Subject: Surface vehicle for our diving jobs

Hello,

We run underwater survey and diver support, and we build our own field equipment. We need one small autonomous catamaran that follows our divers, gives them a position reference and relays their acoustic signals by radio. It is a single boat, with no series planned.

It carries our acoustic head: 96 mm across, 150 mm long, 1.6 kg, 24 V and 10 W. In the water the head must hang below everything except its own mount. Ashore the boat must stand on flat ground with the head still fitted. Our two satellite antennas (46 by 48 mm, two M4 screws 60 mm apart) must sit at least 0.85 m apart. We also want 5 kg of spare payload on top. It should run for 4 hours at an average of 100 W, keep up with a diver at 1 m/s and turn on the spot.

Two people carry it to the water. It may weigh 45 kg at most, without payload. It must come apart by hand, without tools, into loads under 20 kg. Assembled, it must stay within 1.35 m wide and 1.55 m long, whatever is folded. People grab whatever sticks out, so allow a 100 N pull on the framework above deck.

It works in pools, lakes and sheltered harbours, and is rinsed after salt water. The electronics need IP65. One leak must not sink or capsize it. Divers surface beside it, so the blades must not be able to strike anyone from the side. The drives must stop at a button and when the radio link is lost.

We want to stay under 12,000 euros, without the head and the satellite equipment. Our workshop does light metalwork. We have one welder, and we cannot pay for moulds or dies for a single boat.

Regards,
Field equipment, diving services

# The design

**What the water and the quay ask**

I take 38 kg as the design mass, so 43 kg with payload, or 422 N. Afloat, the loads are small. The worst case is ashore: one hull is set down with its outer edge on a stone, in line with one cross beam. Half the weight, 211 N, then acts about 550 mm from the centreline. The second case is the 100 N pull on the framework.

**Two slim hulls, not one barge**

A single hull at the permitted 1.55 by 1.35 m would be stable, but it has 2.1 m² of bottom to push along, and the head would need a well through it. Two hulls 300 mm wide, 800 mm between centres, have a waterplane of about 0.55 m². They leave the middle free for the head. At 90 mm draught each displaces about 19 litres, which together carry the 38 kg. The payload sinks them by 5 / 0.55, about 9 mm.

**Hulls without a mould**

A laminate hull needs a mould that would be used twice. I use 2 mm 5052 sheet instead, laser-cut flat. The sides are single arcs of 1,720 mm radius and the bottom is one arc of 2,230 mm, so each plate only has to be rolled one way. Tabs on the bulkheads fit slots in the sides and locate them for the one welder.

Two bulkheads make three watertight bays in each hull. Two blocks of closed-cell foam in the main bay, 88 by 240 by 120 mm, add 5 litres of buoyancy that cannot flood. Hatches of 3 mm sheet close on foam gaskets, which spacers hold at 2 mm.

**Hulls that come off by hand**

Bolted flanges would need tools. Two square beams slide into sleeves on each hull instead, and an 8 mm ball-lock pin holds each joint. The beams butt on the sleeve caps where the pin holes line up, so nobody has to search for the hole. Welded tube is not true enough for a sliding fit. Printed nylon liners with a 30.5 mm bore are therefore glued in while dummy beams hold them in line.

In the stone case the beam sees 211 N × 0.335 m = 71 N m at the frame's leg. The counterbored bolt hole there leaves a section modulus of about 1,590 mm³, so the stress is 45 MPa, or 52 MPa if the boat weighs the permitted 45 kg. 6063-T6 yields at about 170 MPa.

The front sleeve ends about 22 mm short of the hull's sides. A 40 by 10 mm tube under the deck carries its load out to them.

**A frame from stock profile**

A welded frame would need a jig and more of the welder's time, and nothing on it could be shifted afterwards. I use 30 mm T-slot profile, sawn, drilled and tapped, with bought corner brackets and slot nuts. This serves the price.

The lower box sits on a shelf at the beams. The upper box sits on a platform 300 mm higher, which keeps compass and receiver away from the motor leads. Both sheets are routed 5 mm polycarbonate. With 49 N at the middle of a 370 mm span, a 400 mm wide strip sees 2.7 MPa.

Two 300 mm arms put the antennas 974 mm apart and still end inside the fenders. A 100 N pull at an arm's tip gives 30 N m at its root and 15 MPa in the profile.

**A head that goes under and comes up**

A pole lifted straight up would have to rise 445 mm from its deepest setting before the head cleared the keels, held only by hand and friction. I hinge it instead. The lower tie rail turns on two 12 mm sleeves, and the pole swings 81 degrees aft until the head meets a rubber buffer. Set more than about 100 mm down, the head passes behind the buffer, and the plunger alone stops the swing. Those settings need a second stop, for the pole itself, which isn't in the model yet and must be added before release.

A spring plunger drops into an index plate at both ends of the swing. Stowed from the greatest depth, pole and head put about 9.5 N m on it. At 34.5 mm from the pivot that is 275 N across a 6 mm pin, or 10 MPa in shear and about 71 MPa in bending, 5.5 mm from its guide. The 6 mm pin has 1 mm of play in its notch, so upright a captive knob also clamps the pole to the upper tie rail.

The head's depth is set in the pole's slots, from 10 mm up to 175 mm down, between two stop nuts.

**Thrust and turning**

A rudder does nothing at rest. One thruster under each hull turns the boat by difference: an estimated 35 N each way, 400 mm from the centreline, gives 28 N m, less what the grilles cost.

Each motor drives its 76 mm propeller directly. At 0.025 N m/A, 0.5 N m takes 20 A. At 3,000 rpm it needs 7.9 V plus 4 V of loss, against the pack's rated 12.8 V. Whether the 0.9 V left covers the pack's sag, supply cable and controller must still be worked out; if not, full thrust is lower. There is no gearbox and no shaft seal: the epoxy-coated motor runs flooded on polymer bushes.

A nozzle surrounds the blades, and a skeg ahead of it takes the ground. Between hub and nozzle the opening is 19 mm, wide enough for a finger. At each end two rings on spokes therefore close it to gaps under 6 mm, at least 13 mm from the blades. The front grille is part of the motor base. The aft one is a piece of its own, held by four screws.

Nozzle, aft grille, propeller, motor base and bracket are curved pieces needed once or twice, so they are sintered from PA12, which needs no tooling. The bearing tube, rotor base and shaft are turned.

**Where the power sits**

Both packs on the frame would bring the middle section to about 22 kg, over the 20 kg limit, and would send 20 A through each hull's plug. So each hull has its own 12.8 V 20 Ah pack, fuse, contactor and speed controller. Only a 3 A supply cable and a control cable cross to the lower box, each with its own keyed connector.

The stop button, a relay held by the radio link and the autopilot's heartbeat, and a toggle for each side all lie in the contactors' coil line. The head's cable leaves a loop ahead of the pole, long enough for the full swing. Boxes, glands, switches, packs and electronics modules are bought.

**Building and servicing it**

Each hull is built on its deck, and the bottom goes on last. It is welded to the bulkheads through the hatch openings. Sleeves are welded on dummy beams, each bay is leak-tested, and the hull is painted before the liners go in. Thrusters are finished on the bench. A propeller comes out aft with its thruster in place, once the aft grille is unscrewed. The packs charge through a deck socket.

**Check against the brief**

The model that follows still lacks the pole's second stop and the extra foam called for below, both of which must be in it before release.

- Mass under 45 kg: not shown. I design for 38 kg, but a tally of the pieces comes nearer 41 kg, and the extra foam adds to that. It must be weighed with the foam in, and lightened if it is over. Two people lift it by the four hull handles.
- Loads under 20 kg, no tools: met by estimate, with hulls of about 12 kg and a middle of about 17 kg. Pins and plugs work by hand.
- Size: met. 1.20 m wide, of 1.35 m allowed; 1.27 m long with the pole upright and 1.39 m with it stowed, of 1.55 m.
- Antennas: met, 974 mm apart for the 850 mm asked, each on two M4 screws at 60 mm.
- Head lowest: met. Even its top is 34 mm below the skegs at its shallowest setting.
- Standing ashore: met on flat ground, with about 40 mm under the stowed pole.
- Payload of 5 kg: met, with an estimated 65 mm of freeboard at the bow, where it is lowest. A boat of 45 kg would lose about 13 mm of that. The room for it is the strip of platform behind the upper box, about 110 mm deep, which it shares with a jack, a gland and their cables.
- 4 hours at 100 W: met on rated capacity, 512 Wh / 100 W = 5.1 hours. At full thrust the packs last about one hour.
- 1 m/s and turning on the spot: to be tested.
- 100 N pull: met in the arm itself. The joints, above all the side rail's hold against twisting in its brackets, are to be tested.
- IP65: the boxes are rated for it, but holes are cut in them afterwards, and the hull hatches cover electronics too. To be tested on both.
- One leak: with a main bay flooded I estimate 5 degrees of heel, to be tested. With the payload aboard the margin is thin: the righting arm falls from an estimated 80 mm to 25 mm. That is for 38 kg: at 11 mm lost per kilogram, the tally's 3 kg more would use it up, and the need is missed. Each main bay must get more foam, worked out for 50 kg, the permitted 45 kg and the payload, as the foam adds weight too. It takes room from the electrics, so its fit beside pack and leads is to be checked. The boat does not survive flooding of all three bays in one hull.
- Blades: met. The nozzle guards them from the side, and a grille at each end, with gaps under 6 mm, keeps fingers off them. Each grille covers nearly a fifth of the opening and costs thrust, so speed and turning are to be tested with them on.
- Stop on button or lost link: provided, to be tested.
- Rinsing after salt water: the flooded motors depend on it, as there is no anode. Whether it is enough isn't shown: a thruster must go through repeated soaking and rinsing, and get an anode if it corrodes.
- Price under 12,000 euros: not costed. Bought parts, cutting, sintering and workshop hours must be added up before release. Flat-cut hulls, stock profile and printed parts without tooling serve it.

Some port and starboard leads inside the lower box share a pin-out, as do the charge and supply leads on each hull's board. In plain headers they could be swapped, and a swapped toggle lead would leave the wrong drive live under someone's hands. Each of these headers therefore has two spare pins. The first is pulled for one lead of a pair and the second for the other, and the plug's hole there is stopped, so a wrong plug meets a pin. The leads are labelled as well. The two toggles themselves are alike and fit each other's holes, so after any work on them each must be tried on its own drive.

design.py (build123d, millimetres) builds the pieces and their assembly, and ends with product, the parts list, where each made piece names the folder of its shop programs. Its other words: bodies: what moves as one, the first standing still; joins: how the copies of a body hold; joints: a tree, each at 0 in the pose drawn; after: joints that move first; holds_by: the pair that keeps a setting, or hand, or load; stops: copies that meet at the end of a range; cables: drawn only; order: each copy with the way it comes from, and how far; show: about six seconds of the product at work; comes_out: pulls right out; yearly: how many are made in a year; spec: the ratings, loads, sizes and flows of such a product; drives: what moves each axis; tools: tool points with their payload. Part 1 of 4:

FILE: design.py
"""Autonomous catamaran surface vehicle: two welded hulls with a thruster each, a T-slot frame and a swing-up acoustic pole.

x runs to port, y aft from the front beam, z up. Heights are from the deck until the boat is set afloat at DECK_Z.
"""

from collections import defaultdict
from math import asin, atan2, cos, degrees, hypot, pi, radians, sin, sqrt, tan

from build123d import *


DECK_Z, VOLTS = 450, 12.8  # z = 0 is the underside of the acoustic head; the waterline lies 90 under the deck
PORT, STARBOARD = 1, -1
HANDS = {PORT: "port", STARBOARD: "starboard"}
X, Y, Z = Vector(1, 0, 0), Vector(0, 1, 0), Vector(0, 0, 1)
UPWARD = (Align.CENTER, Align.CENTER, Align.MIN)
DOWNWARD = (Align.CENTER, Align.CENTER, Align.MAX)

# ---------------------------------------------------------------- sizes: hull
HULL_X = 400
SKIN, WELD_GAP, EDGE_BREAK = 2, 0.2, 0.5
DEBURR, SLOT_DEBURR = 0.3, 0.2  # open cut edges of long pieces, which the tumbler does not take, are broken by hand, before their coat
BOW_Y, STERN_Y = -390, 850
HALF_BEAM, WIDEST_Y, SIDE_R = 150, 300, 1720
DEPTH, KEEL_Y, KEEL_R = 180, 230, 2230  # flat bottom with one arc of rocker
FORE_BULKHEAD_Y, AFT_BULKHEAD_Y = -140, 530
TAB_H, TAB_ZS, TAB_SLOT = 8, (-15, -50, -85, -120), (3.2, 8.8)
BULKHEAD_VENT = (-20, -30)  # a membrane in the aft bulkhead passes air but no water; the fore bay is a sealed tank
DRAIN_Z, DRAIN_BOSS, DRAIN_SPIGOT = -128, (24, 10), 16  # low in the fore bulkhead; a screw-in leak probe is its plug
DECK_BEAM, DECK_BEAM_WALL, DECK_BEAM_MITRE = (40, 10), 2, 10  # under the front sleeve, which ends short of the sides
# Two foam blocks in each main bay, 5 litres: with that bay flooded, a boat of 38 kg heels an estimated 5 degrees and still rights itself.
# At 41 kg and with the payload aboard it may capsize, so more foam must go in before release
BLOCK, BLOCK_TAPER, BLOCK_X = (88, 240, 120), 11, 22
BLOCK_Y, BLOCK_Z = FORE_BULKHEAD_Y + (SKIN + BLOCK[1]) / 2, -SKIN - DECK_BEAM[1] - BLOCK[2] / 2
SKEG_T, SKEG_ROOT, SKEG_SOLE, SKEG_Z, SKEG_R = 5, (470, 590), (585, 645), -256, 12  # guards the nozzle afloat and ashore
STEM_W, STEM_T, STEM_H = 12, 3, 92
STRIP_W, STRIP_NOSE, STRIP_R = 18, 6, 5
SLEEVE, SLEEVE_WALL, SLEEVE_R = 40, 2.5, 2
# A nylon liner fits each sleeve to its beam. Its glue takes up 0.3 of the raw bore, 0.3 of the print and 0.4 of bow
LINER_GLUE, LINER_PLAY, LINER_LEAD, LINER_HOLE, LINER_R = 1, 0.5, 1, 9, 1
FRONT_SLEEVE_L, REAR_SLEEVE_L = 200, 275
PIN_D, PIN_HOLE, PIN_OFFSET, PIN_L, PIN_PULL = 8, 8.2, 55, 58, 60
PIN_BOSS_D, PIN_BOSS_L, PIN_BOSS_HOLE = 20, 9, 8.5  # with the sleeve, 1 less than the pin's grip
PIN_BOSS_FLARE, PIN_BOSS_LAND = 2, 0.5  # its foot blends into the weld
PIN_NECK_D, PIN_NECK_L, PIN_HANDLE, PIN_BUTTON = 12, 25, (42, 13, 12), (5, 3)
PIN_ANGLES = {(STARBOARD, 0): 42, (PORT, 0): -52, (STARBOARD, 1): 0, (PORT, 1): 0}
HANDLE_HOLE, HANDLE_HOLE_PITCH = 4, 30
LANYARD_AT, LANYARD_STUD, LANYARD_EYE, FERRULE = (79, -31), ((9, 1), (4, 6)), (9, 1), (3.5, 7, 18)  # the front pin's wire ends outboard, on a weld stud
LANYARD_BIGHTS = {PORT: [(-20, -58), (-19, -39), (14, -52), (72, -58)], STARBOARD: [(-8, -66), (-8, -88), (14, -86), (22, -58), (72, -40)]}  # the wire's slack lies on the deck: outboard of the pin, before the sleeve
GRIP_D, GRIP_WALL, GRIP_L, GRIP_Z, EAR_T, VENT_D = 20, 2, 108, 38, 4, 3
BOW_HANDLE_Y, STERN_HANDLE_Y = -263, 840
DOUBLER_L, DOUBLER_T, DOUBLER_INSET = 156, 3, 7  # under the bow handle
HATCH_T, HATCH_LAP, OPENING_R = 3, 24, 12
FOAM_T, FOAM_SQUEEZED, SPACER_D, GASKET_HOLE = 3, 2, 10, 9.6  # a spacer on each stud sets the squeeze
HATCH_TOP = FOAM_SQUEEZED + HATCH_T
MAIN_HATCH_W, MAIN_HATCH_L, MAIN_HATCH_Y, MAIN_HATCH_R = 222, 338, 200, 25  # lifts out between the tips of the locking pins
AFT_HATCH_Y, AFT_HATCH_HALF, AFT_HATCH_R = (560, 828), (118, 46), (32, 25)
MAIN_STUDS = [(s * 99, y) for s in (-1, 1) for y in (100, 200, 300)] + [(s * 46, y) for s in (-1, 1) for y in (43, 357)]
AFT_STUDS = [(s * x, y) for s in (-1, 1) for x, y in ((57, 572), (83, 648), (55, 755))] + [(0, 816)]
STUD_D, STUD_L = 5, 15
EYE_Y, EYE_ANGLES = 652, {STARBOARD: 0, PORT: 72}
CLAMP_Y, CLAMP_STUD_X, CLAMP_FOOT, CLAMP_REACH = 516, 14, (42, 30, 2), 56
CLAMP_GRIP_D, CLAMP_GRIP_L, CLAMP_GRIP_Z = 11, 72, 29
CLAMP_PIVOT, CLAMP_RIVET, CLAMP_ARM_T, CLAMP_CHEEK, CLAMP_OPEN = (-30, 13), 5, 6, 2, 90
MARKER, MARKER_T, BOW_MARKER, AFT_MARKER = 30, 0.8, (10, -120), (0, 782)
FENDER_D, FENDER_Y, FENDER_Z, FENDER_TILT = 50, (-398, 838), -25, 1
TAPE_T, TAPE_W, TAPE_FLAP = 0.4, 36, 26
BOW_TAPE_Y, MID_TAPE_Y, STERN_TAPE_Y = -357, 240, 806
FENDER_R = SIDE_R + TAPE_T + FENDER_D / 2
DECK_GLANDS = [(-10, 445), (95, 445)]
BREATHER_AT, CHARGE_AT, ISOLATOR_AT = (18, 440), (121, 440), (-105, 447)  # behind the rear sleeve
BULKHEAD_GLANDS, BOTTOM_GLAND_Y = {16: (50, -40), 12: (15, -40)}, 622  # the drive cable, the aft probe's lead; the motor lead
GLAND_SEAL, GLAND_SEAL_FREE = 1, 1.25  # flat rubber under a gland's hexagon

# Trays, packs and electrics in the hulls
BEND_R = 2
TRAY_W, TRAY_Y, TRAY_Z = 196, (100, 426), -152
PACK, PACK_Y = (167, 181, 77), 320  # so far aft that the boat trims little more than a degree by the bow
PACK_STOP, PACK_PLAY, PACK_SOCKET = (120, 14), 0.5, (-56, 15)
STRAP_W, STRAP_T, STRAP_YS, STRAP_SLOT = 25, 1.5, (275, 330), (4, 27)
BOARD_T, BOARD_R, BOARD_HOLE, BOARD_INSET = 1.6, 3, 3.2, 5
HULL_BOARD, HULL_BOARD_Y, FUSE_AT, FUSE_PEG = (150, 100), 162, (1, 26), 2.4
HULL_PLUGS = {"pack": (-56, 37), "drive": (56, 37), "charge": (-37, -22), "branch": (-20, -22), "control": (-8, -42), "fore bay": (10, -42),
              "main bay": (21, -42), "aft bay": (32, -42), "throttle": (54, -42)}
STANDOFF_D, STANDOFF_L, CLINCH_HOLE = 4.2, 8, 4.2
LEDGE_W, LEDGE_L, LEDGE_FLANGE, LEDGE_X, LEDGE_Z = 50, 132, 25, -45, -72
CONTROLLER, CONTROLLER_Y = (32, 48, 16), 624
LUG_L, LUG_T, LUG_W = 12, 2, 14
PROBE, PROBES = (14, 20, 8), {"main bay": (116, KEEL_Y), "aft bay": (15, 550)}  # at the lowest place of each
BOW_PROBE_THREAD, BOW_PROBE_H = 12, 15

# ---------------------------------------------------------------- sizes: thruster, z aft from the base's front
THRUSTER_Y, THRUSTER_Z = 700, -205
HUB_D, BASE_L, WEB_Z, FRONT_RECESS_D, REAR_RECESS_D = 40, 14, (4, 10), 28, 36
ARM_T, ARM_ANGLES = 3.5, (45, 135, 225, 315)
FOOT_W, FOOT_R, FOOT_Z, FOOT_SCREW_Z, FOOT_SEAT_R = 8, (35, 44), (10, 22), 16, 46
NOZZLE_R, THROAT_R, NOZZLE_Z = 48.5, 39, (8, 54)
PAD_H, PAD_Z, PAD_W, PAD_PITCH = 53, 35, 29, 19
GRILLE_RS, GRILLE_T, GRILLE_H, GRILLE_SPOKES = (26, 33), 1.5, 4, 8  # ahead of the blades and behind them; every gap is under 6, too narrow for a finger
GRILLE_FRONT_Z, GRILLE_SCREW_R, GRILLE_BOSS = 9, 44, (8, 26)
SPINNER_L, NOSE_L = 28, 38
NOSE_SCREW_R, NOSE_SEAT, NOSE_ROOM = 17, 6, 9
PILOT_D, PRINT_PLAY = 2.3, 0.2
LEAD_D, LEAD_START, LEAD_ANGLE = 6, (11, 14), 35
TUBE_FLANGE_D, TUBE_FLANGE_T, TUBE_SCREW_R, TUBE_D, TUBE_SEAT_D, TUBE_BORE, TUBE_END = 26, 3, 9.5, 12, 10, 7, 46
TUBE_CHAMFER, BUSH_L, BUSH_FLANGE_D, BUSH_FLANGE_T = 0.3, 5, 11, 1
SHAFT_D, SHAFT_L, SHAFT_HEAD, END_PLAY, COLLAR_D, COLLAR_L = 5, 60, (8, 2), 0.1, 10, 6
GLUE_PLAY, PRESS, SLIP, RUNNING_PLAY = 0.04, 0.03, 0.02, 0.05
JOURNAL_D = 4.95  # keeps 0.05 of play in bushes that are pressed in and soaked
STATOR_D, STATOR_Z, STATOR_TEETH, AIR_GAP = 28, (17, 43), 9, 0.4
RING_D, RING_BORE, RING_Z, MAGNETS = 36.4, 32, (15.5, 51), 12
ROTOR_END, ROTOR_SCREW_R, CUP_T = 53, 10, 3
PROP_D, PROP_PITCH, BLADES, BLADE_Z = 76, 75, 3, 32
BLADE_ROWS = [(18, 17, 3.2), (24, 25, 2.8), (31, 29, 2.2), (38, 18, 1.6)]  # radius, chord, thickness
BRACKET_L, BRACKET_W, BRACKET_BOLT_YS, BRACKET_FLOOR = 130, 38, (695, 775), 5
INSERT_M3, INSERT_M5 = (3, 6), (5, 8)

# ---------------------------------------------------------------- sizes: frame
PROFILE, PROFILE_R, CORE_D, VOID_D, VOID_AT = 30, 2, 6.8, 4.2, 11.6  # 30 x 30 T-slot profile, slot 8
SLOT_W, SLOT_ROOM, SLOT_LIP, SLOT_DEPTH, SLOT_FLOOR = 8.2, 16.5, 2.2, 9, 8.5
HALF = PROFILE / 2
BOLT_D, BOLT_L, BOLT_HOLE, BOLT_BORE, CORE_THREAD, WASHER_T = 8, 40, 8.5, 14, 24, 1.6
CLEARANCE = {2.5: 2.7, 3: 3.4, 4: 4.5, 5: 5.5, 6: 6.6, 8: 9}
PITCH = {2.5: 0.45, 3: 0.5, 4: 0.7, 5: 0.8, 6: 1, 8: 1.25, 12: 1.5, 16: 1.5, 22: 1.5}
SINK = 2.24  # ISO 10642 head across, in diameters
BEAM_LS = (2 * HULL_X + FRONT_SLEEVE_L, 2 * HULL_X + REAR_SLEEVE_L)  # both beams butt on the sleeves' caps where the pin holes line up
BEAM_Z, SPAN, HULL_PULL = SLEEVE / 2, 400, REAR_SLEEVE_L + 5
LEG_L, LEG_X = 300, 215
CROSS_RAIL_L, SIDE_RAIL_L = 2 * LEG_X - PROFILE, SPAN - PROFILE
BEAM_TOP = BEAM_Z + HALF
FRAME_TOP = BEAM_TOP + LEG_L
RAIL_Z = FRAME_TOP - HALF
ARM_L, ARM_Y = 300, SPAN / 2
UPRIGHT_L, UPRIGHT_Z, TIE_RAIL_L = 530, -25, 235
UPRIGHT_X = TIE_RAIL_L / 2 + HALF
UPPER_TIE_Z, LOWER_TIE_Z = 260, -42
POLE_L, POLE_Z, POLE_Y, POLE_ANGLE_Z, POLE_TIE_ZS = 830, -380, -2 * PROFILE, -245, (-86, -124, -214, -280)
POLE_TRAVEL, POLE_SWING = (-175, 10), 81  # the head's depth is set in the slots; it is stowed by swinging aft with the lower tie rail
PIVOT_D, PIVOT_HOLE, PIVOT_BORE, PIVOT_L, PIVOT_PLAY = 12, 12.2, 8.2, 33, 0.5  # a sleeve, bolted to each end of the lower tie rail, turns in the foot angle
PIVOT_X = UPRIGHT_X + HALF + PIVOT_PLAY
LOWER_TIE_L = 2 * (PIVOT_X - PIVOT_L)
LOCK_STUD, LOCK_WASHER, LOCK_RETAINER, LOCK_NUT_L = 40, (17, 3), (12, 1.5), 22  # a captive knob clamps the pole to the upper tie rail
LOCK_TRAVEL = LOCK_STUD - LOCK_WASHER[1] - PROFILE
KNOB_OUT = 360 * LOCK_TRAVEL / PITCH[6]
# Behind the pole an index plunger latches it upright and stowed: 9.5 N m of weight at the greatest depth put 275 N on its pin
LATCH_LEG, LATCH_THREAD, LATCH_NECK, LATCH_PIN, LATCH_STROKE, LATCH_KNOB = 25, (12, 12), (12, 14), 6, 9, (25, 10)
INDEX_R, INDEX_T, INDEX_NOSE, INDEX_END, INDEX_NOTCH, INDEX_JAW, INDEX_JAW_R = 38, 12, 13, -15, (7, 11), 30.3, 3
BUFFER_D, BUFFER_H, BUFFER_Y = 30, 40, 335  # the stowed head lies against it
PLATE = 5  # angles, brackets and sheets, so that one length of M6 screw suits them all
ANGLE_LEG, ANGLE_L = 30, 26
CORNER, CORNER_HOLE_AT, CORNER_RIB = 28, 18, 3
SLOT_NUT_L, SLOT_NUT_DEPTH, SPRING_BALL = 16, 7, 4
RISER_H, RISER_FOOT, RISER_W, RISER_PITCH, RISER_TAP = 60, 40, 23, 24, 25
ANTENNA_X, ANTENNA_PLATE, ANTENNA_Y = 487, (48, 74, 5), 213
PUCK, PUCK_EAR_Y, PUCK_EAR_T = (46, 48, 20), 30, 4
WHIP_Y, WHIP_H = 372, 560
PLATFORM, PLATFORM_NOTCH, SHEET_R = (460, 410), (35, 38), 4
SHELF, SHELF_SCREW_X, SHELF_KNOBS = (380, 420), -138, [(146, 0), (172, SPAN)]
KNOB_D, KNOB_H = 28, 22
HEAD_D, HEAD_L, HEAD_TOP, HEAD_LEAD_Z = 96, 150, -300, -330
SADDLE_T, SADDLE_Z, SADDLE_SCREW_ZS = 10, (-380, -286), (-330, -297)
BAND_W, BAND_T, BAND_GROOVE, BAND_ZS = 9, 0.7, 1.2, (-314, -346, -361, -372)
HEAD_Y = POLE_Y + HALF + SADDLE_T + HEAD_D / 2

# ---------------------------------------------------------------- sizes: boxes
BOX_WALL, BOX_R, BOX_POST, BOX_BOSS, BOX_SEAL, BOX_SEAL_FREE, LID_SEAT = 3, 4, 14, (12, 11), 1.2, 1.5, 8
LOWER_BOX, LOWER_BOX_Y, LOWER_LID_H = (230, 240, 100), 195, 28
UPPER_BOX, UPPER_BOX_Y, UPPER_LID_H = (230, 200, 85), 195, 42
BOX_LUG, BOX_LUG_PITCH = (72, 10, 6), 46  # wall-mounting lugs of the upper box, which are not used
WINDOW, WINDOW_FRAME, WINDOW_T, WINDOW_AT = (122, 74), (154, 94), 1.5, (0, -22)
DISPLAY_DOTS = [((69, -8), 6), ((69, 14), 3)]  # button and light sensor
CORD_D, CORD_X = 6, -38
CORD_RING_AT, CORD_RING_R, CORD_RING_WIRE, RING_CORD_D = (-114, -52, 67), 11, 2.5, 3
CORD_RING_SHANK, CORD_RING_LEAN = (6, 9), 35
PLATE_INSET, BOSS_INSET = 20, 28
PLUG_L, SOCKET_H, PANEL_THREAD, PANEL_PLAY, LOCK_NUT_T = 40, 10, 9, 0.2, 4
LINK_PLUG_L, LINK_OUTLET = 70, 60  # an elbow plug: its cable leaves sideways
# Each circuit has a connector of its own, so that no plug fits a wrong socket: socket, plug, ring, poles, the key's angle
CONNECTORS = {"link": ("Socket", "Plug", "Coupling ring", 12, 90),
              **{name: (*(f"{name.capitalize()} {part}" for part in ("socket", "plug", "ring")), poles, key)
                 for name, poles, key in (("supply", 4, 0), ("port control", 7, 45), ("starboard control", 7, 135), ("head", 6, 180))}}
SOCKETS = {parts[0]: parts for parts in CONNECTORS.values()}
KEY, KEY_R, KEY_PLAY = (2.4, 2, 5), 5, 0.1
# Parts in the walls: piece, thread, the wall's outward way, place along the wall, height over the box's underside
LOWER_PANEL = {
    "main": ("Main switch", 16, -Y, -83, 36), "stop": ("Stop button", 16, -Y, -58, 53), "start": ("Start button", 12, -Y, -36, 34),
    "starboard toggle": ("Toggle switch", 12, -Y, 29, 34), "port toggle": ("Toggle switch", 12, -Y, 52, 34), "link": ("Socket", 16, -Y, 83, 38),
    "starboard supply": ("Supply socket", 16, Y, -85, 48), "starboard control": ("Starboard control socket", 16, Y, -50, 48),
    "port supply": ("Supply socket", 16, Y, 85, 48), "port control": ("Port control socket", 16, Y, 50, 48), "head": ("Head socket", 16, X, -20, 48),
    "vent": ("Breather", 12, Y, 0, 48),
}
UPPER_PANEL = {
    "port antenna": ("Coax jack", 12, X, 40, 27), "starboard antenna": ("Coax jack", 12, -X, 35, 27), "stub": ("Stub antenna", 12, -X, 70, 27),
    "whip": ("Coax jack", 12, Y, -70, 27), "link": ("Gland M12", 12, Y, 80, 27), "vent": ("Breather", 12, Y, 35, 27),
}
ON_FLAT_SEAL = ("Gland M12", "Coax jack", "Stub antenna")  # the other parts in the walls come with a gasket of their own
# Boards and modules in the boxes
POWER_BOARD, POWER_BOARD_AT = (150, 90), (0, -44)
POWER_PLUGS = {
    "main": (-62, -26), "stop": (-44, -26), "start": (-30, -26), "starboard toggle": (16, -26), "port toggle": (30, -26), "link": (54, -26),
    "starboard supply": (-56, 36), "starboard control": (-37, 36), "computer": (-18, 36), "switch": (2, 36), "converter": (17, 36),
    "port control": (37, 36), "port supply": (56, 36),
}
COMPUTER, COMPUTER_AT, COMPUTER_HOLES = (56, 85, 16), (-48, 50), [(x, y) for x in (-24.5, 24.5) for y in (-39, 19)]  # holes 58 x 49
LOWER_MODULES = {"Network switch": ((44, 64, 20), (8, 52)), "Converter": ((40, 50, 20), (57, 50))}
UPPER_MODULES = {"Autopilot": ((44, 84, 15), (0, -10)), "Satellite receiver": ((44, 56, 12), (56, -20)), "Radio": ((44, 56, 14), (-56, -20))}


# ---------------------------------------------------------------- the hull's lines
def half_beam(y, inset=0):
    return sqrt((SIDE_R - inset) ** 2 - (y - WIDEST_Y) ** 2) + HALF_BEAM - SIDE_R


def keel(y, inset=0):
    return KEEL_R - DEPTH - sqrt((KEEL_R - inset) ** 2 - (y - KEEL_Y) ** 2)


def side_angle(y):
    return asin((y - WIDEST_Y) / SIDE_R)


def keel_angle(y):
    return asin((y - KEEL_Y) / KEEL_R)


def on_side(y, out=0):
    """The port side's outer face at station y, moved outward square to itself."""
    return Vector(half_beam(y), y) + Vector(cos(side_angle(y)), sin(side_angle(y))) * out


def keel_normal(y):
    return Vector(0, -sin(keel_angle(y)), cos(keel_angle(y)))


def on_keel(y, up=0):
    return Vector(0, y, keel(y)) + keel_normal(y) * up


def seat(origin, way, across=None):
    """A place with its z along way and its x along across."""
    way = Vector(way)
    return Location(Plane(origin=origin, z_dir=way, x_dir=across or (Y if abs(way.X) > 0.9 else X)))


def corners(size, inset):
    return [(i * (size[0] / 2 - inset), j * (size[1] / 2 - inset)) for i in (-1, 1) for j in (-1, 1)]


def spots(points):
    return Locations(*[tuple(p) for p in points])


# ---------------------------------------------------------------- hull plating
def make_port_side():
    with BuildPart() as side:
        with BuildSketch(Plane.XY.offset(-SKIN)):
            with BuildLine():
                outer, inner = ([on_side(y, out) for y in (BOW_Y, WIDEST_Y, STERN_Y)] for out in (0, -SKIN))
                ThreePointArc(outer)
                ThreePointArc(inner)
                Line(outer[0], inner[0])
                Line(outer[2], inner[2])
            make_face()
        extrude(amount=DEPTH, dir=(0, 0, -1))
        with Locations(seat((0, KEEL_Y, KEEL_R - DEPTH), X, Z)):
            Cylinder(KEEL_R, 4 * HALF_BEAM, mode=Mode.INTERSECT)
        chamfer(side.edges().sort_by(Axis.Z)[:2], DEBURR)
        # Slots for the bulkheads' tabs, which are plug welded
        with Locations([Pos(half_beam(y, SKIN / 2), y, z) * Rot(Z=degrees(side_angle(y))) for y in (FORE_BULKHEAD_Y, AFT_BULKHEAD_Y) for z in TAB_ZS]):
            Box(3 * SKIN, *TAB_SLOT, mode=Mode.SUBTRACT)
        outside = side.faces().sort_by(SortBy.AREA)[-1]
        chamfer([edge for slot in outside.inner_wires() for edge in slot.edges()], SLOT_DEBURR)
    return side.part


def make_starboard_side():
    with BuildPart() as side:
        add(mirror(make_port_side(), Plane.YZ, mode=Mode.PRIVATE))
    return side.part


BOTTOM_HOLES = [(BOTTOM_GLAND_Y, 12 + PANEL_PLAY)] + [(y, CLEARANCE[5]) for y in BRACKET_BOLT_YS]
BOTTOM_Y = (BOW_Y, STERN_Y - WELD_GAP / 2)


def make_bottom():
    with BuildPart() as bottom:
        with BuildSketch(Plane.YZ):
            with BuildLine():
                outer, inner = ([(p.Y, p.Z) for p in (on_keel(y, up) for y in (BOTTOM_Y[0], KEEL_Y, BOTTOM_Y[1]))] for up in (0, SKIN))
                ThreePointArc(outer)
                ThreePointArc(inner)
                Line(outer[0], inner[0])
                Line(outer[2], inner[2])
            make_face()
        extrude(amount=HALF_BEAM, both=True)
        for hand in HANDS:
            with Locations((hand * (HALF_BEAM - SIDE_R), WIDEST_Y, 0)):
                Cylinder(SIDE_R - SKIN - WELD_GAP, 2 * DEPTH, rotation=(0, 0, 90), align=DOWNWARD, mode=Mode.INTERSECT)
        chamfer(bottom.edges().sort_by(Axis.Z)[:2], DEBURR)
        for y, d in BOTTOM_HOLES:
            with Locations(seat(on_keel(y), keel_normal(y))):
                Cylinder(d / 2, 4 * SKIN, mode=Mode.SUBTRACT)
    return bottom.part


def main_hatch_outline(inset=0):
    with BuildSketch(mode=Mode.PRIVATE) as outline:
        with Locations((0, MAIN_HATCH_Y)):
            RectangleRounded(MAIN_HATCH_W - 2 * inset, MAIN_HATCH_L - 2 * inset, OPENING_R if inset else MAIN_HATCH_R)
    return outline.sketch


def aft_hatch_outline(inset=0):
    (front, rear), (wide, narrow) = AFT_HATCH_Y, AFT_HATCH_HALF
    with BuildSketch(mode=Mode.PRIVATE) as outline:
        Polygon((-wide, front), (wide, front), (narrow, rear), (-narrow, rear), align=None)
        if inset:
            offset(amount=-inset, kind=Kind.INTERSECTION)
            fillet(outline.vertices(), OPENING_R)
        else:
            fillet(outline.vertices().group_by(Axis.Y)[0], AFT_HATCH_R[0])
            fillet(outline.vertices().group_by(Axis.Y)[-1], AFT_HATCH_R[1])
    return outline.sketch


CLAMP_STUDS = [(s * CLAMP_STUD_X, CLAMP_Y) for s in (-1, 1)]


def deck_outline():
    openings = [main_hatch_outline(HATCH_LAP), aft_hatch_outline(HATCH_LAP)]
    with BuildSketch(mode=Mode.PRIVATE) as outline:
        with BuildLine():
            port, starboard = ([(hand * half_beam(y), y) for y in (BOW_Y, WIDEST_Y, STERN_Y)] for hand in HANDS)
            ThreePointArc(port)
            ThreePointArc(starboard)
            Line(port[0], starboard[0])
            Line(port[2], starboard[2])
        make_face()
        add(openings, mode=Mode.SUBTRACT)
        with spots(MAIN_STUDS + AFT_STUDS + CLAMP_STUDS):
            Circle(STUD_D / 2, mode=Mode.SUBTRACT)
        for points, d in (([*DECK_GLANDS, BREATHER_AT], 12), ([CHARGE_AT], 16), ([ISOLATOR_AT], 22)):
            with spots(points):
                Circle((d + PANEL_PLAY) / 2, mode=Mode.SUBTRACT)
    return outline.sketch


def make_deck():
    outline = deck_outline()
    with BuildPart() as deck:
        extrude(outline, amount=SKIN, dir=(0, 0, 1))
        # The sheer is broken on top, and the two hatch openings on both faces
        under, top = deck.faces().sort_by(Axis.Z)[0], deck.faces().sort_by(Axis.Z)[-1]
        openings = [wire for face in (under, top) for wire in face.inner_wires().sort_by(SortBy.LENGTH)[-2:]]
        chamfer([*top.outer_wire().edges().filter_by(GeomType.CIRCLE), *(edge for wire in openings for edge in wire.edges())], DEBURR)
    return deck.part


def bulkhead(y, holes):
    """Welded watertight to deck, sides and bottom."""
    faces = (y - SKIN / 2, y + SKIN / 2)
    width = 2 * min(half_beam(f, SKIN) for f in faces) - WELD_GAP
    low = max(keel(f, SKIN) for f in faces) + WELD_GAP / 2
    with BuildPart() as wall:
        with BuildSketch():
            with Locations((0, -SKIN)):
                Rectangle(width, -SKIN - low, align=(Align.CENTER, Align.MAX))
            with spots((0, z) for z in TAB_ZS):
                Rectangle(2 * min(half_beam(f) for f in faces), TAB_H)
            for d, at in holes:
                with Locations(at):
                    Circle((d + PANEL_PLAY) / 2, mode=Mode.SUBTRACT)
        extrude(amount=SKIN)
    return wall.part


def make_fore_bulkhead():
    return bulkhead(FORE_BULKHEAD_Y, [(DRAIN_SPIGOT, (0, DRAIN_Z))])


def make_aft_bulkhead():
    return bulkhead(AFT_BULKHEAD_Y, [*BULKHEAD_GLANDS.items(), (12, BULKHEAD_VENT)])


DECK_BEAM_L = round(2 * half_beam(0, SKIN + WELD_GAP), 1)


def make_deck_beam():
    """Carries the front sleeve's load to the sides, to which its ends are mitred. Its x runs aft and its y up."""
    width, height = DECK_BEAM
    with BuildPart() as beam:
        with BuildSketch():
            Rectangle(width, height)
            Rectangle(width - 2 * DECK_BEAM_WALL, height - 2 * DECK_BEAM_WALL, mode=Mode.SUBTRACT)
        extrude(amount=HALF_BEAM, both=True)
        for hand, keep in ((PORT, Keep.BOTTOM), (STARBOARD, Keep.TOP)):
            split(bisect_by=Plane(Pos(0, 0, hand * DECK_BEAM_L / 2) * Rot(Y=-hand * DECK_BEAM_MITRE)), keep=keep)
        with Locations(seat((0, 0, 0), -Y)):  # vent for welding
            Cylinder(VENT_D / 2, height, align=UPWARD, mode=Mode.SUBTRACT)
    return beam.part


def make_buoyancy_block():
    """Its slanted face follows the hull's side; turned over, it suits the other side."""
    width, length, height = BLOCK
    taper = length / 2 * tan(radians(BLOCK_TAPER))
    with BuildPart() as block:
        with BuildSketch():
            Polygon((0, -length / 2), (width - taper, -length / 2), (width + taper, length / 2), (0, length / 2), align=None)
        extrude(amount=height / 2, both=True)
    return block.part


def flat_plate(width, height, thickness, radius=0, holes=()):
    with BuildPart() as plate:
        with BuildSketch():
            RectangleRounded(width, height, radius) if radius else Rectangle(width, height)
            for at, d in holes:
                with Locations(tuple(at)):
                    Circle(d / 2, mode=Mode.SUBTRACT)
        extrude(amount=thickness)
    return plate.part


TRANSOM_H = round(-keel(STERN_Y))


def make_transom():
    return flat_plate(round(2 * half_beam(STERN_Y)), TRANSOM_H, SKIN)


def make_stem_bar():
    return flat_plate(STEM_W, STEM_H, STEM_T)


def make_skeg():
    """Its x runs aft and its y up; the aft bulkhead backs its root."""
    with BuildPart() as skeg:
        with BuildSketch() as outline:
            with BuildLine():
                root = ThreePointArc([(y, keel(y)) for y in (SKEG_ROOT[0], AFT_BULKHEAD_Y, SKEG_ROOT[1])])
                Polyline(root @ 0, *[(y, SKEG_Z) for y in SKEG_SOLE], root @ 1)
            make_face()
            fillet(outline.vertices().group_by(Axis.Y)[0], SKEG_R)
        extrude(amount=SKEG_T, dir=(0, 0, 1))
    return skeg.part


def make_stem_strip():
    with BuildPart() as strip:
        with BuildSketch() as section:
            with Locations((0, -STEM_T - STRIP_NOSE)):
                Rectangle(STRIP_W, STEM_T + STRIP_NOSE, align=(Align.CENTER, Align.MIN))
            fillet(section.vertices().group_by(Axis.Y)[0], STRIP_R)
            Rectangle(STEM_W + WELD_GAP, STEM_T, align=(Align.CENTER, Align.MAX), mode=Mode.SUBTRACT)
        extrude(amount=STEM_H)
    return strip.part


# ---------------------------------------------------------------- sleeves and handles
def sleeve(length):
    with BuildPart() as tube:
        with BuildSketch():
            RectangleRounded(SLEEVE, SLEEVE, SLEEVE_R)
            Rectangle(SLEEVE - 2 * SLEEVE_WALL, SLEEVE - 2 * SLEEVE_WALL, mode=Mode.SUBTRACT)
        extrude(amount=length / 2, both=True)
        with Locations(seat((0, 0, -PIN_OFFSET), Y)):
            Cylinder(PIN_HOLE / 2, SLEEVE, mode=Mode.SUBTRACT)
    return tube.part


def make_front_sleeve():
    return sleeve(FRONT_SLEEVE_L)


def make_rear_sleeve():
    return sleeve(REAR_SLEEVE_L)


def liner(length):
    """Bedded in polyurethane glue in the painted sleeve, while dummy beams and pins hold both of a hull's liners in line."""
    outside, bore = SLEEVE - 2 * SLEEVE_WALL - LINER_GLUE, PROFILE + LINER_PLAY
    with BuildPart() as tube:
        with BuildSketch():
            RectangleRounded(outside, outside, LINER_R)
            RectangleRounded(bore, bore, 1.5, mode=Mode.SUBTRACT)
        extrude(amount=length / 2, both=True)
        chamfer(tube.faces().sort_by(Axis.Z)[0].inner_wires()[0].edges(), LINER_LEAD)
        chamfer(tube.faces().sort_by(Axis.Z)[-1].outer_wire().edges(), EDGE_BREAK)
        with Locations(seat((0, 0, -PIN_OFFSET), Y)):
            Cylinder(LINER_HOLE / 2, SLEEVE, mode=Mode.SUBTRACT)
    return tube.part


def make_front_liner():
    return liner(FRONT_SLEEVE_L)


def make_rear_liner():
    return liner(REAR_SLEEVE_L)


def glue_bed(length):
    """What the glue fills between a liner and its sleeve."""
    bore = SLEEVE - 2 * SLEEVE_WALL
    with BuildPart() as bed:
        with BuildSketch():
            Rectangle(bore, bore)
            RectangleRounded(bore - LINER_GLUE, bore - LINER_GLUE, LINER_R, mode=Mode.SUBTRACT)
        extrude(amount=length / 2, both=True)
        with Locations(seat((0, 0, -PIN_OFFSET), Y)):
            Cylinder(LINER_HOLE / 2, SLEEVE, mode=Mode.SUBTRACT)
    return bed.part


def make_sleeve_cap():
    return flat_plate(SLEEVE, SLEEVE, SKIN, SLEEVE_R)


def make_pin_boss():
    with BuildPart() as boss:
        Cylinder(PIN_BOSS_D / 2, PIN_BOSS_L, align=UPWARD)
        Cylinder(PIN_BOSS_D / 2 + PIN_BOSS_FLARE, PIN_BOSS_LAND, align=UPWARD)
        with Locations((0, 0, PIN_BOSS_LAND)):
            Cone(PIN_BOSS_D / 2 + PIN_BOSS_FLARE, PIN_BOSS_D / 2, PIN_BOSS_FLARE, align=UPWARD)
        Cylinder(PIN_BOSS_HOLE / 2, PIN_BOSS_L, align=UPWARD, mode=Mode.SUBTRACT)
        chamfer(boss.edges().group_by(Axis.Z)[-1], EDGE_BREAK)
    return boss.part


def make_handle_grip():
    with BuildPart() as grip:
        with BuildSketch():
            Circle(GRIP_D / 2)
            Circle(GRIP_D / 2 - GRIP_WALL, mode=Mode.SUBTRACT)
        extrude(amount=GRIP_L / 2, both=True)
        with Locations(seat((0, 0, 0), X)):  # vent for welding
            Cylinder(VENT_D / 2, GRIP_D, align=UPWARD, mode=Mode.SUBTRACT)
    return grip.part


def make_handle_ear():
    with BuildPart() as ear:
        with BuildSketch():
            Circle(GRIP_D / 2)
            Rectangle(GRIP_Z, GRIP_D, align=(Align.MIN, Align.CENTER))
        extrude(amount=EAR_T)
    return ear.part


def make_handle_doubler():
    ends = [BOW_HANDLE_Y + s * DOUBLER_L / 2 for s in (-1, 1)]
    front, rear = ((round(half_beam(y, DOUBLER_INSET)), y) for y in ends)
    with BuildPart() as doubler:
        with BuildSketch() as outline:
            Polygon(front, rear, (-rear[0], rear[1]), (-front[0], front[1]), align=None)
            fillet(outline.vertices(), SHEET_R)
        extrude(amount=DOUBLER_T, dir=(0, 0, 1))
    return doubler.part


# ---------------------------------------------------------------- hatches
def hatch(outline, studs, thickness, hole=CLEARANCE[STUD_D], opening=None, eye=None):
    with BuildPart() as lid:
        with BuildSketch():
            add(outline)
            if opening:
                add(opening, mode=Mode.SUBTRACT)
            with spots(studs):
                Circle(hole / 2, mode=Mode.SUBTRACT)
            if eye:
                with Locations(eye):
                    Circle(BOLT_HOLE / 2, mode=Mode.SUBTRACT)
        extrude(amount=thickness)
    return lid.part


def make_main_hatch():
    plate = hatch(main_hatch_outline(), MAIN_STUDS, HATCH_T)
    with BuildPart() as lid:
        add(plate)
        chamfer(lid.faces().sort_by(Axis.Z)[-1].outer_wire().edges(), DEBURR)
    return lid.part


def make_aft_hatch():
    return hatch(aft_hatch_outline(), AFT_STUDS, HATCH_T, eye=(0, EYE_Y))


def make_main_gasket():
    return hatch(main_hatch_outline(), MAIN_STUDS, FOAM_T, GASKET_HOLE, main_hatch_outline(HATCH_LAP))


def make_aft_gasket():
    return hatch(aft_hatch_outline(), AFT_STUDS, FOAM_T, GASKET_HOLE, aft_hatch_outline(HATCH_LAP))


def make_marker_plate():
    return flat_plate(MARKER, MARKER, MARKER_T, 1)


# ---------------------------------------------------------------- trays in the hull
TRAY_DROPS = (TRAY_Z - keel(TRAY_Y[0], SKIN), TRAY_Z - keel(TRAY_Y[1], SKIN))
TRAY_STANDOFFS = [(x, HULL_BOARD_Y + y) for x, y in corners(HULL_BOARD, BOARD_INSET)]
TRAY_SLOTS = [(s * (PACK[0] + STRAP_SLOT[0]) / 2, y) for s in (-1, 1) for y in STRAP_YS]


def make_battery_tray():
    (front, rear), (front_drop, rear_drop) = TRAY_Y, TRAY_DROPS
    with BuildPart() as tray:
        with BuildSketch(Plane.YZ) as section:
            Polygon((front, -front_drop), (front + SKIN, -front_drop), (front + SKIN, 0), (rear - SKIN, 0), (rear - SKIN, -rear_drop),
                    (rear, -rear_drop), (rear, SKIN), (front, SKIN), align=None)
            fillet(section.vertices().group_by(Axis.Y)[-2], BEND_R)
            fillet(section.vertices().group_by(Axis.Y)[-1], BEND_R + SKIN)
        extrude(amount=TRAY_W / 2, both=True)
        with BuildSketch():
            with spots(TRAY_STANDOFFS):
                Circle(STANDOFF_D / 2)
            with spots(TRAY_SLOTS):
                Rectangle(*STRAP_SLOT)
        extrude(amount=SKIN, mode=Mode.SUBTRACT)
    return tray.part


def make_pack_stop():
    return flat_plate(*PACK_STOP, SKIN)


def lug_holes(size, at):
    return [(at[0], at[1] + s * (size[1] + LUG_L) / 2) for s in (-1, 1)]


LEDGE_Y = AFT_BULKHEAD_Y + SKIN / 2
LEDGE_HOLES = lug_holes(CONTROLLER, (0, CONTROLLER_Y - LEDGE_Y))


def make_controller_ledge():
    with BuildPart() as ledge:
        with BuildSketch(Plane.YZ) as section:
            Polygon((0, -LEDGE_FLANGE), (SKIN, -LEDGE_FLANGE), (SKIN, 0), (LEDGE_L, 0), (LEDGE_L, SKIN), (0, SKIN), align=None)
            fillet(section.vertices().sort_by_distance((SKIN, 0, 0))[0], BEND_R)
            fillet(section.vertices().sort_by_distance((0, SKIN, 0))[0], BEND_R + SKIN)
        extrude(amount=LEDGE_W / 2, both=True)
        with spots(LEDGE_HOLES):
            Cylinder(CLINCH_HOLE / 2, SKIN, align=UPWARD, mode=Mode.SUBTRACT)
    return ledge.part


def board(size, *pegs):
    return flat_plate(*size, BOARD_T, BOARD_R, [*pegs, *((at, BOARD_HOLE) for at in corners(size, BOARD_INSET))])


def make_hull_board():
    return board(HULL_BOARD, (FUSE_AT, FUSE_PEG))


def make_power_board():
    return board(POWER_BOARD)


# ---------------------------------------------------------------- thruster
LEAD_WAY = Vector(0, sin(radians(LEAD_ANGLE)), -cos(radians(LEAD_ANGLE)))
LEAD_SEAT = seat((0, *LEAD_START), LEAD_WAY)
NOSE_SCREWS = [(s * NOSE_SCREW_R, 0) for s in (-1, 1)]
TUBE_SCREWS = [(s * TUBE_SCREW_R, 0) for s in (-1, 1)]
ROTOR_SCREWS = [(s * ROTOR_SCREW_R, 0) for s in (-1, 1)]
PAD_SCREWS = [(x, PAD_H, PAD_Z + z) for x, z in corners((PAD_PITCH, PAD_PITCH), 0)]
TUBE_START = WEB_Z[0] - TUBE_FLANGE_T
ROTOR_START = TUBE_END + BUSH_FLANGE_T + END_PLAY
JOURNAL_L = SHAFT_L - (ROTOR_END - ROTOR_START)


def foot_seat(angle, radius):
    return Rot(Z=angle) * seat((radius, 0, FOOT_SCREW_Z), X)


GRILLE_SEATS = [Rot(Z=a) * Pos(GRILLE_SCREW_R, 0, NOZZLE_Z[1]) for a in ARM_ANGLES]


def grille_bars(inner, outer):
    """Two rings, and spokes from one of these radii to the other."""
    with BuildSketch(mode=Mode.PRIVATE) as bars:
        for radius in GRILLE_RS[::-1]:
            Circle(radius + GRILLE_T / 2)
            Circle(radius - GRILLE_T / 2, mode=Mode.SUBTRACT)
        with PolarLocations((inner + outer) / 2, GRILLE_SPOKES):
            Rectangle(outer - inner, GRILLE_T)
    return bars.sketch


def make_stator_base():
    hub = HUB_D / 2
    front_grille = Pos(0, 0, GRILLE_FRONT_Z) * grille_bars(hub - 1, GRILLE_RS[1])
    with BuildPart() as base:
        Cylinder(hub, BASE_L, align=UPWARD)
        for angle in ARM_ANGLES:
            with BuildSketch(Plane.XZ.rotated((0, 0, angle))):
                Polygon((hub - 1, 0), (FOOT_R[0] + 1, FOOT_Z[0]), (FOOT_R[0] + 1, FOOT_Z[1] - 2), (hub - 1, BASE_L - 1), align=None)
            extrude(amount=ARM_T / 2, both=True)
            with Locations(Rot(Z=angle) * Pos(sum(FOOT_R) / 2, 0, sum(FOOT_Z) / 2)):
                Box(FOOT_R[1] - FOOT_R[0], FOOT_W, FOOT_Z[1] - FOOT_Z[0])
            with Locations(foot_seat(angle, FOOT_R[1])):
                Cylinder(PILOT_D / 2, 8.2, align=DOWNWARD, mode=Mode.SUBTRACT)
        extrude(front_grille, amount=GRILLE_H, dir=(0, 0, 1))
        Cylinder(FRONT_RECESS_D / 2, WEB_Z[0], align=UPWARD, mode=Mode.SUBTRACT)
        with Locations((0, 0, WEB_Z[1])):
            Cylinder(REAR_RECESS_D / 2, BASE_L - WEB_Z[1], align=UPWARD, mode=Mode.SUBTRACT)
        Cylinder((TUBE_D + PRINT_PLAY) / 2, BASE_L, align=UPWARD, mode=Mode.SUBTRACT)
        with spots(TUBE_SCREWS):
            Cylinder(PILOT_D / 2, BASE_L, align=UPWARD, mode=Mode.SUBTRACT)
        with spots(NOSE_SCREWS):
            Cylinder(PILOT_D / 2, WEB_Z[1] - 1.5, align=UPWARD, mode=Mode.SUBTRACT)
        with Locations(LEAD_SEAT):
            Cylinder(LEAD_D / 2 + 0.5, HUB_D, align=UPWARD, mode=Mode.SUBTRACT)
    return base.part


def make_nose_cone():
    hub = HUB_D / 2
    with BuildPart() as cone:
        with BuildSketch(Plane.XZ):
            with BuildLine():
                Polyline((hub, -NOSE_SEAT), (hub, 0), (FRONT_RECESS_D / 2 - 1, 0), (FRONT_RECESS_D / 2 - 1, -2.5), (COLLAR_D / 2 + 3, -NOSE_ROOM), (0, -NOSE_ROOM), (0, -NOSE_L))
                Spline((0, -NOSE_L), (0.75 * hub, -0.65 * NOSE_L), (hub, -NOSE_SEAT), tangents=((1, 0), (0, 1)))
            make_face()
        revolve(axis=Axis.Z)
        with spots(NOSE_SCREWS):
            Cylinder(CLEARANCE[3] / 2, NOSE_L, align=DOWNWARD, mode=Mode.SUBTRACT)
        with spots((x * 1.1, y, -NOSE_SEAT) for x, y in NOSE_SCREWS):
            Box(10, 7, NOSE_L, align=DOWNWARD, mode=Mode.SUBTRACT)
        with Locations(LEAD_SEAT):
            Cylinder(LEAD_D / 2 + 0.5, HUB_D, align=UPWARD, mode=Mode.SUBTRACT)
    return cone.part


def make_nozzle():
    """Its aft grille unscrews, so that the propeller comes out with the thruster in place."""
    lip, trail = NOZZLE_Z
    with BuildPart() as nozzle:
        with BuildSketch(Plane.XZ):
            with BuildLine():
                inlet = ThreePointArc((THROAT_R, lip + 10), (THROAT_R + 1.6, lip + 3.5), (NOZZLE_R - 3, lip))
                shoulder = RadiusArc(inlet @ 1, (NOZZLE_R, lip + 3), -3)
                waist = Line(shoulder @ 1, (NOZZLE_R, FOOT_Z[1]))
                back = TangentArc(waist @ 1, (THROAT_R + 2.5, trail), tangent=(0, 1))
                Polyline(back @ 1, (THROAT_R, trail), inlet @ 0)
            make_face()
        revolve(axis=Axis.Z)
        with BuildSketch(Plane(origin=(0, PAD_H, PAD_Z), x_dir=X, z_dir=Y)):
            RectangleRounded(PAD_W, PAD_W, 5)
        extrude(amount=THROAT_R + 1 - PAD_H)
        with Locations(GRILLE_SEATS):
            Cylinder(GRILLE_BOSS[0] / 2, GRILLE_BOSS[1], align=DOWNWARD)
            Cylinder((INSERT_M3[0] + 1) / 2, INSERT_M3[1] + 2, align=DOWNWARD, mode=Mode.SUBTRACT)
        with Locations([seat(p, Y) for p in PAD_SCREWS]):
            Cylinder((INSERT_M3[0] + 1) / 2, INSERT_M3[1] + 2, align=DOWNWARD, mode=Mode.SUBTRACT)
        with Locations([Rot(Z=a) * Pos(sum(FOOT_R) / 2, 0, FOOT_Z[1]) for a in ARM_ANGLES]):
            Box(FOOT_R[1] - FOOT_R[0] + PRINT_PLAY, FOOT_W + 2 * PRINT_PLAY, FOOT_Z[1], align=DOWNWARD, mode=Mode.SUBTRACT)
        with Locations([foot_seat(a, FOOT_SEAT_R) for a in ARM_ANGLES]):
            Cylinder(CLEARANCE[3] / 2, 8, mode=Mode.SUBTRACT)
            Cylinder(3.3, 5, align=UPWARD, mode=Mode.SUBTRACT)
    return nozzle.part


def make_grille():
    """Closes the nozzle's tail round the propeller's hub; z = 0 is the face that lies on the nozzle."""
    bars = grille_bars(GRILLE_RS[0], THROAT_R + 1)
    with BuildPart() as grille:
        with BuildSketch():
            Circle(THROAT_R + 2.5)
            with PolarLocations(GRILLE_SCREW_R, len(ARM_ANGLES), start_angle=ARM_ANGLES[0]):
                Circle(GRILLE_BOSS[0] / 2)
            Circle(THROAT_R, mode=Mode.SUBTRACT)
            with PolarLocations(GRILLE_SCREW_R, len(ARM_ANGLES), start_angle=ARM_ANGLES[0]):
                Circle(CLEARANCE[3] / 2, mode=Mode.SUBTRACT)
            add(bars)
        extrude(amount=GRILLE_H)
    return grille.part


def make_port_propeller():
    """Blades, cup and tail cone in one; its two screws are reached from aft."""
    hub, cup_start, cup_end = HUB_D / 2, RING_Z[0] - 0.5, ROTOR_END + CUP_T
    with BuildPart() as propeller:
        for k in range(BLADES):
            for radius, chord, thickness in BLADE_ROWS:
                with BuildSketch(Plane(Rot(Z=k * 360 / BLADES) * seat((radius, 0, BLADE_Z), X))):
                    Ellipse(chord / 2, thickness / 2, rotation=degrees(atan2(PROP_PITCH, 2 * pi * radius)))
            loft()
        Cylinder(PROP_D / 2, 2 * ROTOR_END, align=UPWARD, mode=Mode.INTERSECT)
        with BuildSketch(Plane.XZ):
            with BuildLine():
                cup = Polyline((0, cup_end + SPINNER_L), (0, cup_start), (hub, cup_start), (hub, cup_end))
                ThreePointArc(cup @ 1, (0.65 * hub, cup_end + 0.6 * SPINNER_L), cup @ 0)
            make_face()
        revolve(axis=Axis.Z)
        Cylinder(RING_D / 2 + PRINT_PLAY, ROTOR_END, align=UPWARD, mode=Mode.SUBTRACT)
        Cylinder(SHAFT_HEAD[0] / 2 + 2 * PRINT_PLAY, cup_end, align=UPWARD, mode=Mode.SUBTRACT)
        with spots((x, y, cup_end + SPINNER_L) for x, y in ROTOR_SCREWS):
            CounterBoreHole(CLEARANCE[3] / 2, 3.5, SPINNER_L, SPINNER_L + CUP_T)
    return propeller.part

def make_starboard_propeller():
    port = make_port_propeller()
    with BuildPart() as propeller:
        add(mirror(port, Plane.XZ, mode=Mode.PRIVATE))
    return propeller.part


def make_bearing_tube():
    with BuildPart() as tube:
        with BuildSketch(Plane.XZ):
            Polygon((TUBE_BORE / 2, TUBE_START), (TUBE_FLANGE_D / 2, TUBE_START), (TUBE_FLANGE_D / 2, WEB_Z[0]), (TUBE_D / 2, WEB_Z[0]), (TUBE_D / 2, STATOR_Z[0]),
                    ((TUBE_SEAT_D - GLUE_PLAY) / 2, STATOR_Z[0]), ((TUBE_SEAT_D - GLUE_PLAY) / 2, TUBE_END), (TUBE_BORE / 2, TUBE_END), align=None)
        revolve(axis=Axis.Z)
        chamfer([*tube.edges().group_by(Axis.Z)[-1], tube.edges().group_by(Axis.Z)[0].sort_by(SortBy.RADIUS)[0]], TUBE_CHAMFER)
        with spots(TUBE_SCREWS):
            Cylinder(CLEARANCE[3] / 2, WEB_Z[0], align=UPWARD, mode=Mode.SUBTRACT)
    return tube.part


def make_rotor_base():
    with BuildPart() as base:
        with Locations((0, 0, ROTOR_START)):
            Cylinder((RING_BORE - GLUE_PLAY) / 2, ROTOR_END - ROTOR_START, align=UPWARD)
        with Locations((0, 0, RING_Z[1])):
            Cylinder(RING_D / 2, ROTOR_END - RING_Z[1], align=UPWARD)
        Cylinder((SHAFT_D - PRESS) / 2, ROTOR_END, align=UPWARD, mode=Mode.SUBTRACT)
        chamfer(base.edges().group_by(Axis.Z)[0], EDGE_BREAK)
        with spots(ROTOR_SCREWS):
            Cylinder(3 / 2, ROTOR_END, align=UPWARD, mode=Mode.SUBTRACT)
    return base.part


def make_shaft():
    """Going astern, the rotor base pulls on its head."""
    with BuildPart() as shaft:
        Cylinder(JOURNAL_D / 2, JOURNAL_L, align=UPWARD)
        chamfer(shaft.edges().group_by(Axis.Z)[0], EDGE_BREAK)
        with Locations((0, 0, JOURNAL_L)):
            Cylinder(SHAFT_D / 2, SHAFT_L - JOURNAL_L, align=UPWARD)
        with Locations((0, 0, SHAFT_L)):
            Cylinder(SHAFT_HEAD[0] / 2, SHAFT_HEAD[1], align=UPWARD)
    return shaft.part


BRACKET_Y, BRACKET_Z = THRUSTER_Y + PAD_Z, THRUSTER_Z + PAD_H


def make_thruster_bracket():
    """A wedge between the nozzle's pad and the rising bottom."""
    origin = Vector(0, BRACKET_Y, BRACKET_Z)
    with BuildPart() as bracket:
        with BuildSketch():
            Ellipse(BRACKET_L / 2, BRACKET_W / 2, rotation=90)
        extrude(amount=DEPTH / 3)
        with Locations(seat(Vector(0, KEEL_Y, KEEL_R - DEPTH) - origin, X, Z)):
            Cylinder(KEEL_R, 2 * BRACKET_W, mode=Mode.SUBTRACT)
        with spots(corners((PAD_PITCH, PAD_PITCH), 0)):
            Cylinder(CLEARANCE[3] / 2, BRACKET_FLOOR, align=UPWARD, mode=Mode.SUBTRACT)
        with spots((x, y, BRACKET_FLOOR) for x, y in corners((PAD_PITCH, PAD_PITCH), 0)):
            Cylinder(3.5, DEPTH / 3, align=UPWARD, mode=Mode.SUBTRACT)
        with Locations([seat(on_keel(y) - origin, keel_normal(y)) for y in BRACKET_BOLT_YS]):
            Cylinder((INSERT_M5[0] + 1) / 2, 2 * (INSERT_M5[1] + 2.5), mode=Mode.SUBTRACT)
    return bracket.part


def make_motor_stator():
    stack = STATOR_Z[1] - STATOR_Z[0]
    with BuildPart() as stator:
        with BuildSketch(Plane.XY.offset(STATOR_Z[0])):
            Circle(STATOR_D / 2)
            Circle(STATOR_D / 2 - 1.2, mode=Mode.SUBTRACT)
            with PolarLocations(STATOR_D / 2, STATOR_TEETH, start_angle=90 + 180 / STATOR_TEETH):
                Rectangle(4, 1.6, mode=Mode.SUBTRACT)
            Circle(TUBE_D / 2 + 1.5)
            Circle(TUBE_SEAT_D / 2, mode=Mode.SUBTRACT)
        extrude(amount=stack)
        with Locations((0, 0, sum(STATOR_Z) / 2)), PolarLocations(10, STATOR_TEETH, start_angle=90):
            Box(6, 4.6, stack + 5)
    return stator.part


def make_motor_rotor():
    with BuildPart() as rotor:
        with BuildSketch(Plane.XY.offset(STATOR_Z[0])):
            Circle(RING_BORE / 2)
            Circle(STATOR_D / 2 + AIR_GAP, mode=Mode.SUBTRACT)
            with PolarLocations(RING_BORE / 2, MAGNETS):
                Rectangle(5, 1.6, mode=Mode.SUBTRACT)
        extrude(amount=STATOR_Z[1] - STATOR_Z[0])
        with BuildSketch(Plane.XY.offset(RING_Z[0])):
            Circle(RING_D / 2)
            Circle(RING_BORE / 2, mode=Mode.SUBTRACT)
        extrude(amount=RING_Z[1] - RING_Z[0])
    return rotor.part


def turned(*steps, bore=0, start=0):
    """A bought round part from its steps (diameter, length), upward from start."""
    with BuildPart() as part:
        z = start
        for d, length in steps:
            with Locations((0, 0, z)):
                Cylinder(d / 2, length, align=UPWARD)
            z += length
        if bore:
            with Locations((0, 0, start)):
                Cylinder(bore / 2, z - start, align=UPWARD, mode=Mode.SUBTRACT)
    return part.part


def make_bush():
    return turned((TUBE_BORE + PRESS, BUSH_L - BUSH_FLANGE_T), (BUSH_FLANGE_D, BUSH_FLANGE_T), bore=SHAFT_D + RUNNING_PLAY, start=BUSH_FLANGE_T - BUSH_L)


def make_shaft_collar():
    ring = turned((COLLAR_D, COLLAR_L), bore=SHAFT_D + SLIP, start=-COLLAR_L / 2)
    with BuildPart() as collar:
        add(ring)
        with Locations(seat((0, 0, 0), -Y)):
            Cylinder(3 / 2, COLLAR_D, align=UPWARD, mode=Mode.SUBTRACT)
    return collar.part


# ---------------------------------------------------------------- T-slot members, along z
def profile_section():
    floor, shoulder = HALF - SLOT_DEPTH, HALF - SLOT_DEPTH + (SLOT_ROOM - SLOT_FLOOR) / 2
    flank = [(floor, SLOT_FLOOR / 2), (shoulder, SLOT_ROOM / 2), (HALF - SLOT_LIP, SLOT_ROOM / 2), (HALF - SLOT_LIP, SLOT_W / 2), (HALF, SLOT_W / 2)]
    with BuildSketch(mode=Mode.PRIVATE) as section:
        RectangleRounded(PROFILE, PROFILE, PROFILE_R)
        with PolarLocations(0, 4):
            Polygon(*[(x, -y) for x, y in flank], *flank[::-1], align=None, mode=Mode.SUBTRACT)
        with GridLocations(2 * VOID_AT, 2 * VOID_AT, 2, 2):
            Circle(VOID_D / 2, mode=Mode.SUBTRACT)
        Circle(CORE_D / 2, mode=Mode.SUBTRACT)
    return section.sketch


def beam_holes(length, *more):
    """Its length, bolt holes and pin holes; more: further bolts, from its middle."""
    bolts = [(LEG_X, BOLT_HOLE, Y), *more]
    return length, [(length / 2 + s * x, d, side) for x, d, side in bolts for s in HANDS], [length / 2 + s * (HULL_X - PIN_OFFSET) for s in HANDS]


# length, counterbored bolt holes (place, diameter, the side that they enter from), pin holes along x, tapped ends
MEMBERS = {
    "Front beam": (*beam_holes(BEAM_LS[0], (UPRIGHT_X, CLEARANCE[6], -X)), ()),
    "Rear beam": (*beam_holes(BEAM_LS[1]), ()),
    "Leg": (LEG_L, [(LEG_L - HALF, BOLT_HOLE, Y)], [], (0,)),
    "Cross rail": (CROSS_RAIL_L, [], [], (0, 1)),
    "Top side rail": (SIDE_RAIL_L, [(SIDE_RAIL_L / 2, BOLT_HOLE, Y)], [], ()),
    "Lower side rail": (SIDE_RAIL_L, [], [], ()),
    "Antenna arm": (ARM_L, [], [], (0, 1)),
    "Upright": (UPRIGHT_L, [(UPPER_TIE_Z - UPRIGHT_Z, BOLT_HOLE, Y)], [], (0,)),
    "Upper tie rail": (TIE_RAIL_L, [(TIE_RAIL_L / 2, CLEARANCE[6], Y)], [], (0, 1)),
    "Lower tie rail": (LOWER_TIE_L, [], [], (0, 1)),
    "Pole": (POLE_L, [], [], ()),
}


def member(name, open_ends=()):
    """open_ends: those that butt on nothing; they are deburred."""
    length, bolts, pins, tapped = MEMBERS[name]
    section = profile_section()
    with BuildPart() as bar:
        extrude(section, amount=length, dir=(0, 0, 1))
        for end in open_ends:
            chamfer(bar.edges().group_by(Axis.Z)[-end], DEBURR)
        for z, d, side in bolts:
            with Locations(seat(side * HALF + Z * z, side)):
                CounterBoreHole(d / 2, BOLT_BORE / 2, SLOT_DEPTH, PROFILE)
        for z in pins:
            with Locations(seat((0, 0, z), X)):
                Cylinder(PIN_HOLE / 2, PROFILE, mode=Mode.SUBTRACT)
        for end in tapped:
            with Locations((0, 0, end * length)):
                Cylinder(BOLT_D / 2, 2 * CORE_THREAD, mode=Mode.SUBTRACT)
    return bar.part


def make_front_beam():
    return member("Front beam")


def make_rear_beam():
    return member("Rear beam")


def make_leg():
    return member("Leg", open_ends=(1,))


def make_cross_rail():
    return member("Cross rail")


def make_top_side_rail():
    return member("Top side rail")


def make_lower_side_rail():
    return member("Lower side rail")


def make_antenna_arm():
    return member("Antenna arm", open_ends=(1,))


def make_upright():
    return member("Upright", open_ends=(1,))


def make_upper_tie_rail():
    return member("Upper tie rail")


def make_lower_tie_rail():
    return member("Lower tie rail")


def make_pole():
    return member("Pole", open_ends=(0, 1))


# ---------------------------------------------------------------- brackets and sheets of the frame
def angle_section(x_leg, y_leg):
    with BuildSketch(mode=Mode.PRIVATE) as section:
        Rectangle(x_leg, PLATE, align=Align.MIN)
        Rectangle(PLATE, y_leg, align=Align.MIN)
    return section.sketch


def make_angle():
    section = angle_section(ANGLE_LEG, ANGLE_LEG)
    with BuildPart() as angle:
        extrude(section, amount=ANGLE_L / 2, both=True)
        with Locations(seat((HALF, PLATE, 0), Y), seat((PLATE, HALF, 0), X)):
            CounterSinkHole(CLEARANCE[6] / 2, SINK * 6 / 2, PLATE, 90)
    return angle.part


def make_pole_angle():
    """Its plain hole takes the screw that sets the pole's depth"""
    section = angle_section(ANGLE_LEG, ANGLE_LEG)
    with BuildPart() as angle:
        extrude(section, amount=ANGLE_L / 2, both=True)
        with Locations(seat((HALF, PLATE, 0), Y)):
            CounterSinkHole(CLEARANCE[6] / 2, SINK * 6 / 2, PLATE, 90)
        with Locations(seat((PLATE, HALF, 0), X)):
            Hole(CLEARANCE[6] / 2, PLATE)
    return angle.part


def make_foot_angle():
    section = angle_section(ANGLE_LEG, ANGLE_LEG)
    with BuildPart() as angle:
        extrude(section, amount=ANGLE_L / 2, both=True)
        with Locations(seat((HALF, PLATE, 0), Y)):
            Hole(BOLT_HOLE / 2, PLATE)
        with Locations(seat((PLATE, UPRIGHT_Z - LOWER_TIE_Z, 0), X)):
            Hole(PIVOT_HOLE / 2, PLATE)
    return angle.part
